**Background**

Repair firms overhaul the swing gearboxes of crawler excavators of about 22 tonnes. They need a ready-built replacement for one reduction stage: a planet carrier with its planets, complete with the sun gear that drives the next stage. We make replacement gear sets. We have general machining, gear cutting, heat treatment, grinding, welding and assembly, and buy from forges, foundries, steel stockists and bearing and fastener suppliers.

**Goals**

- Carry 3,000 N m at the carrier lastingly, in both directions.
- Survive a rare shock of 8,000 N m without yielding.
- Share the load between the planets.
- Let a repair shop renew every worn running part.
- Weigh no more than 21 kg, so that one fitter can lower the unit in.
- Supply about 3,000 units a year.

**Constraints**

- The gearbox keeps its input sun (25 teeth) and ring gear (65 teeth). Both are module 4 with a 25 degree pressure angle, cut for a centre distance of 92.5 mm and for planets with a profile shift of +0.25.
- The ring gear measures 259 mm across its tooth tips. It comes off with the cover and is refitted from above, after the unit is in.
- Below the ring gear, the stage turns in a plain round chamber 275 mm across.
- The next stage needs a sun with 22 teeth, module 4, 25 degrees, 96 mm across the tips and 80 mm of toothed length.
- A drive shaft of 45 mm diameter passes through the middle of the stage.
- The stage runs in a bath of SAE 90 gear oil at up to 90 °C.

# The design

**What the gearbox already decides**

A planet between a 25-tooth sun and a 65-tooth ring has (65 − 25) / 2 = 20 teeth, and its pin stands 92.5 mm from the centre. With the ring held, the ratio is 1 + 65/25 = 3.6. That leaves open the number of planets, how they are carried, and how the torque reaches the next sun.

The shock sets the strength. Four planets put 8,000 / (4 × 0.0925) = 21.6 kN on each pin, and 8.1 kN at the lasting torque. Half comes from the input sun and half from the ring.

**Four planets, not quite square**

Three planets would mesh at even 120 degree spacing, but each pin would carry 28.8 kN and each tooth a third more. Five would also fit evenly, at the price of another planet, bearing and pin that the torque does not call for. I take four.

Four cannot stand at 90 degrees. A planet meshes with both gears only every 360 / (25 + 65) = 4 degrees, and 90 is not a multiple of 4. The pins therefore stand 92 and 88 degrees apart. Opposite pins stay exactly opposite, so the unit remains balanced. At the closer spacing, 38.5 mm remains between planet tips.

**One plate and overhung pins**

A cage with a second plate would support both ends of each pin. The ring gear comes down from above, so that plate must pass inside 259 mm. A 250 mm disc only 10 mm thick, with a 116 mm hole for the input sun, adds 3.0 kg before any posts. On top of this unit's 19 kg, that breaks the 21 kg limit.

The pins do not need it. The load acts 17 mm above the pin's shoulder, where the seat is 36 mm thick: 21,600 × 17 / 4,570 mm³ = 80 MPa nominal bending at the shock. The 1.5 mm fillet about doubles that, still far below the roughly 440 MPa at which the core of 16MnCr5 yields.

The plate is 216 mm square and 30 mm thick, with 43 mm corner radii. A round plate with the same 19 mm of steel outside the pin holes would weigh 2.6 kg more and also break the limit. The square's corners reach a radius of 134.9 mm, which leaves 2.6 mm to the chamber wall.

The corners are wider than the ring's bore, so the ring must stop above the plate. Each pin has a 3 mm pad that lifts the planets clear and makes this gap. The planets' tips reach a radius of 137.5 mm, the same as the chamber's, so they must lie wholly within the height of the ring.

**Pins that can be renewed**

Pins forged in one with the plate would save a fit, but a worn one would scrap the carrier. Separate pins can also be harder than the plate. They are 16MnCr5, turned from bar, carburised and ground.

Each is pressed in from the back until its 50 mm head stops it. The 44 mm shank is 0.054 to 0.086 mm tight in its hole. The plate is only 6.5 mm thick between hole and recess, over the top 6.5 mm. I estimate 88 MPa of shock load at the edge of the fit against 93 MPa of grip at the loosest fit. Just 6% more load on one pin uses that up, and the thin wall lowers the grip. The fit must be worked out with both, and tightened or lengthened if it opens; then this joint needs a test.

**Planets that run directly on rollers**

The planet's root circle is 72 mm and its bore 52 mm, so the rim is 10 mm thick. A separate outer bearing race would come out of that rim. The hardened, ground bore is therefore the outer track.

The bearing is bought as a unit: an inner ring, two rows of 26 rollers of 5.5 × 12 mm, a guide ring between the rows and a snap ring. The snap ring springs into a groove in the planet's bore. It holds the planet through the guide ring, the roller ends and the inner ring's ribs, so no thrust washers are needed. The planet floats 0.8 mm in all along its pin. A circlip holds the inner ring down on the pad.

**A separate sun in a floating spline**

A sun in one piece with the carrier would need hard teeth and a tough plate from one steel and one heat treatment, and the hob would run into the plate. A separate sun avoids both. Its 22 teeth run its full length of 129 mm. Where they enter the carrier, their tips are turned down from 96 to 88 mm, so one hobbing pass makes both gear and spline. The step is the shoulder on which the carrier rests.

The spline bears from 82 to 88 mm diameter, over about 39 mm once the chamfers are taken off. At 3,000 N m the flanks see 70,600 N / (22 × 3 × 39) = 27 MPa, or 55 MPa if only half the teeth bear. Within the plate alone the length would be about 22.5 mm, and half the teeth would then see 95 MPa, close to the 100 MPa I allow for lasting load. A hub at the back, 116 mm across and 16.5 mm high, supplies the extra length.

The spline is cut with 0.3 mm of play. Both sides are quenched after cutting and neither is ground, so I expect 0.14 to 0.4 mm in use. That play also lets the carrier centre itself among the planets.

A circlip holds the sun from above. It lies in a recess 6.5 mm deep, which brings the sun's end 0.5 mm below the planets and leaves the space between them to the input sun. The bore is 50 mm, and 55 mm at the gear end.

**Making 3,000 a year**

That is 12,000 planets, 3,000 carriers and 3,000 suns, enough to pay for forging dies.

- **Carrier:** 42CrMo4, forged, turned, milled and broached, then quenched and tempered. The broach needs a spline that is open at both ends. The pin holes are ground last, located from the spline.
- **Sun and planets:** 16MnCr5, forged, turned, hobbed, deburred and carburised. The planets' bores and faces and the sun's end faces are then ground.
- **Bought:** planet bearings and DIN 471 circlips, 36 × 1.75 and 88 × 3.

**Order of assembly**

1. Press the four pins into the carrier from the back.
2. Stand the sun on its gear end and lower the carrier over the spline.
3. Fit the sun's circlip now, because the planets will cover it.
4. Push a bearing into each planet until its snap ring springs out.
5. Slide each planet onto its pin, fit the circlip and check that it spins freely.

**Check against the brief**

- **3,000 N m lasting:** to be tested. Pin and spline stresses are low, but the tooth flanks are neither ground nor crowned, and this limits the lasting rating. Tooth rating and bearing life are still to be worked out, for speeds and hours that the buyer must give. Both directions load the unit alike.
- **8,000 N m shock:** to be tested. The pin sees 80 MPa, and the sun's body about 114 MPa in torsion. I expect the press fit and the next sun's flanks to have the least in hand. The flank pressure has yet to be calculated, which takes the number and size of the next stage's planets.
- **Load sharing:** to be tested. The spline play can even out the two planets of an opposite pair, but not one pair against the other. Before release, the pin holes need a position tolerance, and the worst pair's load must follow from it.
- **Renewable parts:** met. Circlips free the planets and the sun, and the pins press out. A planet and its bearing are renewed as a pair, because the snap ring between the rollers cannot be reached.
- **Mass, 21 kg:** met, at 19 kg.
- **Volume:** to be confirmed. The routes suit 3,000 a year, but the 36 × 52 × 34 mm bearing still has to be agreed with a bearing maker, as it may not be a catalogue size.
- **Existing gears:** met by tooth count, centre distance and pin angles. Count the teeth of a real gearbox before release, because 92 and 88 degrees suit only some pairs.
- **Chamber and ring:** the chamber is met, with 2.6 mm outside the plate's corners. The ring's height above the plate is to be checked on a gearbox. The unit cannot pass through a ring that stays in place.
- **Next sun:** met, with 22 teeth, 96 mm tips and 80 mm of length.
- **Drive shaft:** met, with 2.5 mm all round.
- **Oil at 90 °C:** met. The bearings are open to the bath and there are no seals or plastics.

design.py (build123d, millimetres) builds the pieces and their assembly, and ends with product, the parts list, where each made piece names the folder of its shop programs. Its other words: bodies: what moves as one, the first standing still; joins: how the copies of a body hold; joints: a tree, each at 0 in the pose drawn; flexible: thin and springy; order: each copy with the way it comes from, and how far; show: about six seconds of the product at work; part_of: the larger machine; yearly: how many are made in a year; spec: the ratings, loads, sizes and flows of such a product.

FILE: design.py
"""Planet carrier stage of an excavator's reduction gearbox, with the sun of the next stage."""
from math import acos, cos, degrees, pi, radians, sin, tan

from build123d import *


PLANET = {"module": 4, "teeth": 20, "pressure_angle": 25, "shift": 0.25, "backlash": 0.3}
SUN = {**PLANET, "teeth": 22, "shift": 0, "backlash": 0.4}
DEDENDUM, ROOT_ROUND = 1.25, 0.25  # in modules
SPLINE_PLAY = 0.3  # the carrier's spline has the form of the sun's teeth and centres on their flanks; both stay as quenched
SPLINE = {**SUN, "backlash": SUN["backlash"] - SPLINE_PLAY}
INPUT_TEETH, RING_TEETH = 25, 65  # the gearbox's input sun and ring gear
MESH_STEP = 360 / (INPUT_TEETH + RING_TEETH)  # a planet meshes with both only at these steps
EDGE = 0.5  # broken edges

# Sun
SUN_BORE, SPLINE_D = 50, 88
SUN_D, SUN_FACE, SUN_CHAMFER, SHOULDER_R = 96, 80, 2, 1  # full teeth behind the carrier
SPLINE_L, SUN_END = 40, 9  # its length in the carrier's spline and beyond it
SUN_L = SUN_FACE + SPLINE_L + SUN_END
REAR_BORE, REAR_DEPTH = 55, 85  # the bore is wider at the gear end
END_PLAY = 0.2  # from the floor of the recess to the circlip's groove

# Carrier
PLATE, CORNER_R, PLATE_EDGE, PIN_CIRCLE = 216, 43, 1, 185
PLATE_T, RECESS_DEPTH = 30, 6.5
RECESS_D, RECESS_R = 128, 2
HUB_D, HUB_R, HUB_H = 116, 2, SPLINE_L + RECESS_DEPTH - PLATE_T  # the spline runs on through a hub at the back
SPLINE_MINOR, SPLINE_MAJOR, SPLINE_CHAMFER = 82, 91, 2
PIN_SPREAD = 23 * MESH_STEP  # a quarter turn is no whole number of steps, so the pins are 92 and 88 degrees apart
PIN_ANGLES = [PIN_SPREAD / 2, 180 - PIN_SPREAD / 2, 180 + PIN_SPREAD / 2, -PIN_SPREAD / 2]
PIN_HOLE = 44  # ground to H6

# Pin: pressed in from the back up to its head; its shank stands above the plate as a pad for the bearing
PIN_D, PIN_CHAMFER = 35.98, 0.8  # bearing seat, ground to 36 g6
PIN_L, PIN_FILLET, PAD_H = 40, 1.5, 3
SHANK_D, SHANK_LEAD = PIN_HOLE + 0.08, 2  # press fit, ground to u6
HEAD_D, HEAD_H, HEAD_FILLET = 50, 4, 1
SHANK_L = PLATE_T + PAD_H

# Planet
PLANET_D, PLANET_BORE, BORE_CHAMFER, BEVEL_D, BEVEL_R = 90, 52, 1.5, 82, 2.5
PLANET_W, BEVEL_DEPTH, BORE_LEAD = 34, 2.5, 2.5

# Planet bearing: a bought unit without outer ring, which is pushed from its mounting sleeve into the planet
ROLLERS, ROLLER_D, ROLLER_EDGE = 26, 5.5, 0.2
ROLLER_L = 12
RING_BORE, RIB_D, RING_RADIUS = 36, 44, 1.6
TRACK_D, TRACK_W, RIB_W = 40.94, 12.1, 2.5
ROWS = [RIB_W + TRACK_W / 2, PLANET_W - RIB_W - TRACK_W / 2]
ROLLER_CIRCLE = (PLANET_BORE + TRACK_D) / 2
GUIDE_D, GUIDE_BORE, GUIDE_W, GUIDE_GROOVE = 51.9, 44.3, 4.5, 47.3  # between the rows; its groove centres the bore ring
BORE_RING = {"groove": 53.2, "groove_w": 1.6, "t": 1.5, "band": 2.3, "gap": 6}  # snap ring SB 52

# Circlips and grooves to DIN 471, 36 x 1.75 and 88 x 3; "lug_at": degrees from the gap's middle to a lug's end, eye, shoulder and foot
PIN_CLIP = {"groove": 34, "groove_w": 1.85, "t": 1.75, "band": 4, "neck": 1.8, "lug": 4.8, "eye": 2.5, "lug_at": (13, 23, 28, 36)}
SUN_CLIP = {"groove": 84.5, "groove_w": 3.15, "t": 3, "band": 8.2, "neck": 4.8, "lug": 8, "eye": 3.5, "lug_at": (10, 16, 21, 26)}

# Heights above the floor, and how the loose pieces are turned
PLATE_Z = SUN_FACE + HUB_H
GROOVE_Z = SUN_FACE + SPLINE_L + END_PLAY
PLANET_Z = PLATE_Z + SHANK_L
SPLINE_TURN, SUN_CLIP_TURN = 92.5, 97
PLANET_TURNS, ROLLER_TURNS, CLIP_TURNS = [11.5, 9, 17.5, 11], [0, -1.5, 1.5, -6.5], [199, 204, 194, 201]


def polar(r, angle):
    return r * cos(radians(angle)), r * sin(radians(angle))


PINS = [polar(PIN_CIRCLE / 2, angle) for angle in PIN_ANGLES]


def half_tooth(r, module, teeth, pressure_angle, shift, backlash):
    """Degrees from the middle of a tooth to its involute flank at radius r."""
    a = radians(pressure_angle)
    b = acos(module * teeth / 2 * cos(a) / r)
    return degrees((pi / 2 + 2 * shift * tan(a) - backlash / module) / teeth + tan(a) - a - tan(b) + b)


def toothed(gear, tip_d, turn=0):
    """The outline of a spur gear with rounded roots; one tooth points along turn."""
    pitch = 360 / gear["teeth"]
    root = gear["module"] * (gear["teeth"] / 2 + gear["shift"] - DEDENDUM)
    foot, tip = root + ROOT_ROUND * gear["module"], tip_d / 2
    flank = [(r, half_tooth(r, **gear)) for r in (foot + (tip - foot) * k / 5 for k in range(6))]
    with BuildSketch() as outline:
        with BuildLine():
            for at in (turn + k * pitch for k in range(gear["teeth"])):
                rise = Spline([polar(r, at - half) for r, half in flank])
                fall = Spline([polar(r, at + half) for r, half in flank])
                ThreePointArc(rise @ 1, polar(tip, at), fall @ 1)
                ThreePointArc(fall @ 0, polar(root, at + pitch / 2), polar(foot, at + pitch - flank[0][1]))
        make_face()
    return outline.sketch


def spline_hole():
    teeth = toothed(SPLINE, SPLINE_MAJOR, SPLINE_TURN)
    with BuildSketch() as hole:
        add(teeth)
        Circle(SPLINE_MINOR / 2)
    return hole.sketch


def rims(part, d, *heights):
    """The round edges of diameter d at these heights."""
    return [e for e in part.edges().filter_by(GeomType.CIRCLE)
            if abs(e.radius - d / 2) < 0.001 and any(abs(e.arc_center.Z - z) < 0.001 for z in heights)]


def make_carrier():
    floor = PLATE_T - RECESS_DEPTH
    spline = spline_hole()
    with BuildPart() as carrier:
        with BuildSketch():
            RectangleRounded(PLATE, PLATE, CORNER_R)
        extrude(amount=PLATE_T)
        chamfer(carrier.edges().filter_by(Plane.XY), PLATE_EDGE)
        with BuildSketch():
            Circle(HUB_D / 2)
        extrude(amount=-HUB_H)
        fillet(rims(carrier, HUB_D, 0), HUB_R)
        with Locations(*PINS):
            Hole(PIN_HOLE / 2)
        with Locations((0, 0, PLATE_T)):
            CounterBoreHole(SPLINE_MINOR / 2, RECESS_D / 2, RECESS_DEPTH)
        fillet(rims(carrier, RECESS_D, floor), RECESS_R)
        chamfer(rims(carrier, SPLINE_MINOR, floor), SPLINE_CHAMFER)
        for d, z in (RECESS_D, PLATE_T), (PIN_HOLE, 0), (HUB_D, -HUB_H), (SPLINE_MINOR, -HUB_H):
            chamfer(rims(carrier, d, z), PLATE_EDGE)
        extrude(spline, amount=PLATE_T, both=True, mode=Mode.SUBTRACT)
    return carrier.part


def make_pin():
    top = SHANK_L + PIN_L
    with BuildPart() as pin:
        with BuildSketch(Plane.XZ):
            Polygon((0, -HEAD_H), (HEAD_D / 2, -HEAD_H), (HEAD_D / 2, 0), (SHANK_D / 2, 0), (SHANK_D / 2, SHANK_L - SHANK_LEAD),
                    (SHANK_D / 2 - EDGE, SHANK_L), (PIN_D / 2, SHANK_L), (PIN_D / 2, top), (0, top), align=None)
            with Locations((PIN_CLIP["groove"] / 2, SHANK_L + PLANET_W)):
                Rectangle(PIN_D, PIN_CLIP["groove_w"], align=Align.MIN, mode=Mode.SUBTRACT)
        revolve(axis=Axis.Z)
        fillet(rims(pin, SHANK_D, 0), HEAD_FILLET)
        fillet(rims(pin, PIN_D, SHANK_L), PIN_FILLET)
        chamfer(rims(pin, PIN_D, top), PIN_CHAMFER)
        chamfer(rims(pin, HEAD_D, -HEAD_H), EDGE)
    return pin.part


def make_sun():
    teeth = toothed(SUN, SUN_D)
    with BuildPart() as sun:
        for d, height in (SUN_D, SUN_FACE), (SPLINE_D, SUN_L):
            with BuildSketch():
                Circle(d / 2)
            extrude(amount=height)
        Hole(SUN_BORE / 2)
        Cylinder(REAR_BORE / 2, REAR_DEPTH, align=(Align.CENTER, Align.CENTER, Align.MIN), mode=Mode.SUBTRACT)
        chamfer(rims(sun, REAR_BORE, 0) + rims(sun, SUN_BORE, SUN_L) + rims(sun, SPLINE_D, SUN_L), EDGE)
        chamfer(rims(sun, SUN_D, 0), SUN_CHAMFER)
        fillet(rims(sun, SPLINE_D, SUN_FACE) + rims(sun, REAR_BORE, REAR_DEPTH), SHOULDER_R)
        with BuildSketch(Plane.XY.offset(GROOVE_Z)):
            Circle(SUN_D / 2)
            Circle(SUN_CLIP["groove"] / 2, mode=Mode.SUBTRACT)
        extrude(amount=SUN_CLIP["groove_w"], mode=Mode.SUBTRACT)
        extrude(teeth, amount=SUN_L, mode=Mode.INTERSECT)
    return sun.part


def make_planet():
    teeth = toothed(PLANET, PLANET_D)
    with BuildPart() as planet:
        with BuildSketch(Plane.XZ) as section:
            side = [(PLANET_BORE / 2, BORE_LEAD), (PLANET_BORE / 2 + BORE_CHAMFER, 0), (BEVEL_D / 2, 0), (PLANET_D / 2, BEVEL_DEPTH)]
            Polygon(*side, *[(r, PLANET_W - z) for r, z in reversed(side)], align=None)
            fillet(section.vertices().group_by(Axis.X)[-1], BEVEL_R)
        revolve(axis=Axis.Z)
        with Locations((0, 0, PLANET_W / 2)):
            Cylinder(BORE_RING["groove"] / 2, BORE_RING["groove_w"], mode=Mode.SUBTRACT)
        extrude(teeth, amount=PLANET_W, mode=Mode.INTERSECT)
    return planet.part


def make_inner_ring():
    with BuildPart() as ring:
        with BuildSketch(Plane.XZ):
            with Locations((RING_BORE / 2, 0)):
                Rectangle((RIB_D - RING_BORE) / 2, PLANET_W, align=Align.MIN)
            with Locations(*[(TRACK_D / 2, z) for z in ROWS]):
                Rectangle(ROLLER_D, TRACK_W, align=(Align.MIN, Align.CENTER), mode=Mode.SUBTRACT)
        revolve(axis=Axis.Z)
        fillet(rims(ring, RING_BORE, 0, PLANET_W), RING_RADIUS)
    return ring.part


def make_guide_ring():
    with BuildPart() as ring:
        with BuildSketch(Plane.XZ):
            with Locations((GUIDE_BORE / 2, 0)):
                Rectangle((GUIDE_D - GUIDE_BORE) / 2, GUIDE_W, align=(Align.MIN, Align.CENTER))
            with Locations((GUIDE_D / 2, 0)):
                Rectangle(GUIDE_D - GUIDE_GROOVE, BORE_RING["groove_w"], mode=Mode.SUBTRACT)
        revolve(axis=Axis.Z)
    return ring.part


def make_roller():
    with BuildPart() as roller:
        Cylinder(ROLLER_D / 2, ROLLER_L)
        chamfer(roller.edges().filter_by(GeomType.CIRCLE), ROLLER_EDGE)
    return roller.part


def make_bore_ring():
    with BuildPart() as ring:
        with BuildSketch():
            Circle(BORE_RING["groove"] / 2)
            Circle(BORE_RING["groove"] / 2 - BORE_RING["band"], mode=Mode.SUBTRACT)
            Rectangle(PLANET_BORE, BORE_RING["gap"], align=(Align.MIN, Align.CENTER), mode=Mode.SUBTRACT)
        extrude(amount=BORE_RING["t"] / 2, both=True)
    return ring.part


def circlip(size):
    """An external circlip as it sits in its groove, the gap toward +x."""
    r, out = size["groove"] / 2, size["groove"] / 2 + size["lug"]
    end, eye, shoulder, foot = size["lug_at"]
    with BuildPart() as clip:
        with BuildSketch():
            with BuildLine():
                Polyline(polar(out, shoulder), polar(r, foot), polar(r, -foot), polar(out, -shoulder))
                CenterArc((0, 0), out, -shoulder, 2 * shoulder)
            make_face()
            with Locations(((size["neck"] - size["band"]) / 2, 0)):
                Circle(r + (size["neck"] + size["band"]) / 2)
            Circle(r, mode=Mode.SUBTRACT)
            Polygon((0, 0), polar(2 * r, -end), polar(2 * r, end), align=None, mode=Mode.SUBTRACT)
            with Locations(*[polar(out - size["eye"], angle) for angle in (eye, -eye)]):
                Circle(size["eye"] / 2, mode=Mode.SUBTRACT)
        extrude(amount=size["t"])
    return clip.part


def make_pin_circlip():
    return circlip(PIN_CLIP)


def make_sun_circlip():
    return circlip(SUN_CLIP)


def on_pins(z, turns=(0, 0, 0, 0)):
    """A place on each pin, z above its pad."""
    return [Location((x, y, PLANET_Z + z), turn) for (x, y), turn in zip(PINS, turns)]


if __name__ == "__main__":
    pin, planet, pin_circlip = make_pin(), make_planet(), make_pin_circlip()
    inner_ring, roller, guide_ring, bore_ring = make_inner_ring(), make_roller(), make_guide_ring(), make_bore_ring()
    roller_seats = [Pos(*polar(ROLLER_CIRCLE / 2, k * 360 / ROLLERS), z) for k in range(ROLLERS) for z in ROWS]
    assembly = Compound(children=[
        Location((0, 0, PLATE_Z)) * make_carrier(),  # Carrier-1
        Location((0, 0, 0), SPLINE_TURN) * make_sun(),  # Sun-1
        Location((0, 0, GROOVE_Z), SUN_CLIP_TURN) * make_sun_circlip(),  # Sun circlip-1
        *[place * pin for place in on_pins(-SHANK_L)],  # Pin
        *[place * planet for place in on_pins(0, PLANET_TURNS)],  # Planet
        *[place * inner_ring for place in on_pins(0)],  # Inner ring
        *[place * seat * roller for place in on_pins(0, ROLLER_TURNS) for seat in roller_seats],  # Roller
        *[place * guide_ring for place in on_pins(PLANET_W / 2)],  # Guide ring
        *[place * bore_ring for place in on_pins(PLANET_W / 2)],  # Bore ring
        *[place * pin_circlip for place in on_pins(PLANET_W, CLIP_TURNS)],  # Pin circlip
    ])

UP, DOWN = [0, 0, 1], [0, 0, -1]
PLANETS = range(1, len(PINS) + 1)
RATED_TORQUE, OVERLOAD_TORQUE = 3000, 8000  # N m at the carrier: lasting, and a rare shock that nothing may yield to
PIN_LOAD = 1000 * OVERLOAD_TORQUE / (len(PINS) * PIN_CIRCLE / 2)
BEARING = {"bought": "planet bearing 36x52x34, two full rows of cylindrical rollers, no outer ring, with guide ring and snap ring",
           "material": "bearing steel 100Cr6", "finish": "polished steel"}


def rollers_of(n):
    return [f"Roller-{2 * ROLLERS * (n - 1) + k + 1}" for k in range(2 * ROLLERS)]


def planet_steps(n):
    """The bearing comes built, in its sleeve; it snaps into its planet and goes onto pin n with it."""
    ways = [[*polar(1, ROLLER_TURNS[n - 1] + k * 360 / ROLLERS), 0] for k in range(ROLLERS)]
    return [
        {"group": f"bearing {n}", "steps": [  # at the bearing maker's
            {"put": [f"Guide ring-{n}"]},
            *[{"put": [f"{piece}-{n}"], "from": UP, "travel": PLANET_W} for piece in ("Bore ring", "Inner ring")],
            *[{"put": rollers_of(n)[2 * k:2 * k + 2], "from": way, "travel": 20} for k, way in enumerate(ways)]]},
        {"group": f"planet {n}", "steps": [{"put": [f"Planet-{n}"]}, {"put": [f"@bearing {n}"], "from": UP, "travel": 45}]},
        {"put": [f"@planet {n}"], "from": UP, "travel": 50},
        {"put": [f"Pin circlip-{n}"], "from": UP, "travel": 15}]


product = {
    "name": "Planet carrier stage",
    "yearly": 3000,
    # The plate turns in a plain chamber of 275 or more; this stage's own ring gear is bolted on above it with the cover
    "part_of": "excavator reduction gearbox",
    "pieces": {
        "Carrier": {"folder": "carrier", "material": "alloy steel 42CrMo4", "finish": "steel"},
        "Pin": {"folder": "pin", "material": "case-hardening steel 16MnCr5", "finish": "steel"},
        "Sun": {"folder": "sun", "material": "case-hardening steel 16MnCr5", "finish": "steel"},
        "Planet": {"folder": "planet", "material": "case-hardening steel 16MnCr5", "finish": "steel"},
        "Inner ring": BEARING,
        "Roller": BEARING,
        "Guide ring": BEARING,
        "Bore ring": {**BEARING, "material": "spring steel", "finish": "blackened steel", "flexible": True},
        "Pin circlip": {"bought": "circlip DIN 471 36x1.75", "material": "spring steel", "finish": "blackened steel", "flexible": True},
        # Springy like the other rings, and spread with pliers to go on
        "Sun circlip": {"bought": "circlip DIN 471 88x3", "material": "spring steel", "finish": "blackened steel"},
    },
    "bodies": {
        # At work the carrier turns in the gearbox; the sun has play in its spline and the inner rings may creep on their pins
        "carrier": ["Carrier-1", "Sun-1", "Sun circlip-1", *[f"{piece}-{n}" for piece in ("Pin", "Inner ring", "Pin circlip") for n in PLANETS]],
        # The guide ring lies loose in the planet's bore
        **{f"planet {n}": [f"Planet-{n}", f"Bore ring-{n}", f"Guide ring-{n}"] for n in PLANETS},
        # Each roller also spins about its own axis
        **{f"rollers {n}": rollers_of(n) for n in PLANETS},
    },
    "joins": [
        ["Sun circlip-1", "Sun-1", "snap"],
        *[[f"Pin-{n}", "Carrier-1", "press"] for n in PLANETS],
        *[[f"Pin circlip-{n}", f"Pin-{n}", "snap"] for n in PLANETS],
        *[[f"Bore ring-{n}", f"Planet-{n}", "snap"] for n in PLANETS],
    ],
    # The input sun and the ring make the planets turn together, and each planet rolls its rollers along
    "joints": [{"name": f"{body} {n}", "type": "hinge", "on": "carrier", "moves": f"{body} {n}", "at": [*pin, PLANET_Z + PLANET_W / 2], "axis": UP}
               for n, pin in zip(PLANETS, PINS) for body in ("planet", "rollers")],
    "order": [
        {"group": "pinned carrier", "steps": [
            {"put": ["Carrier-1"]},
            {"put": [f"Pin-{n}" for n in PLANETS], "from": DOWN, "travel": 95}]},
        {"put": ["Sun-1"]},
        {"put": ["@pinned carrier"], "from": UP, "travel": 60},
        {"put": ["Sun circlip-1"], "from": UP, "travel": 60},
        *[step for n in PLANETS for step in planet_steps(n)],
    ],
    # Each planet bears this load, half from the input sun and half from the ring
    "spec": {"size": [218, 223, 170], "grams": 19000,
             "loads": [{"on": f"Planet-{n}", "newtons": round(PIN_LOAD), "way": [*polar(1, angle + 90), 0]} for n, angle in zip(PLANETS, PIN_ANGLES)]},
    "show": [{"seconds": 6, "steady": True, "move": {
        f"{body} {n}": -180 * RING_TEETH / PLANET["teeth"] * share
        for n in PLANETS for body, share in (("planet", 1), ("rollers", PLANET_BORE / (PLANET_BORE + TRACK_D)))}}],
}
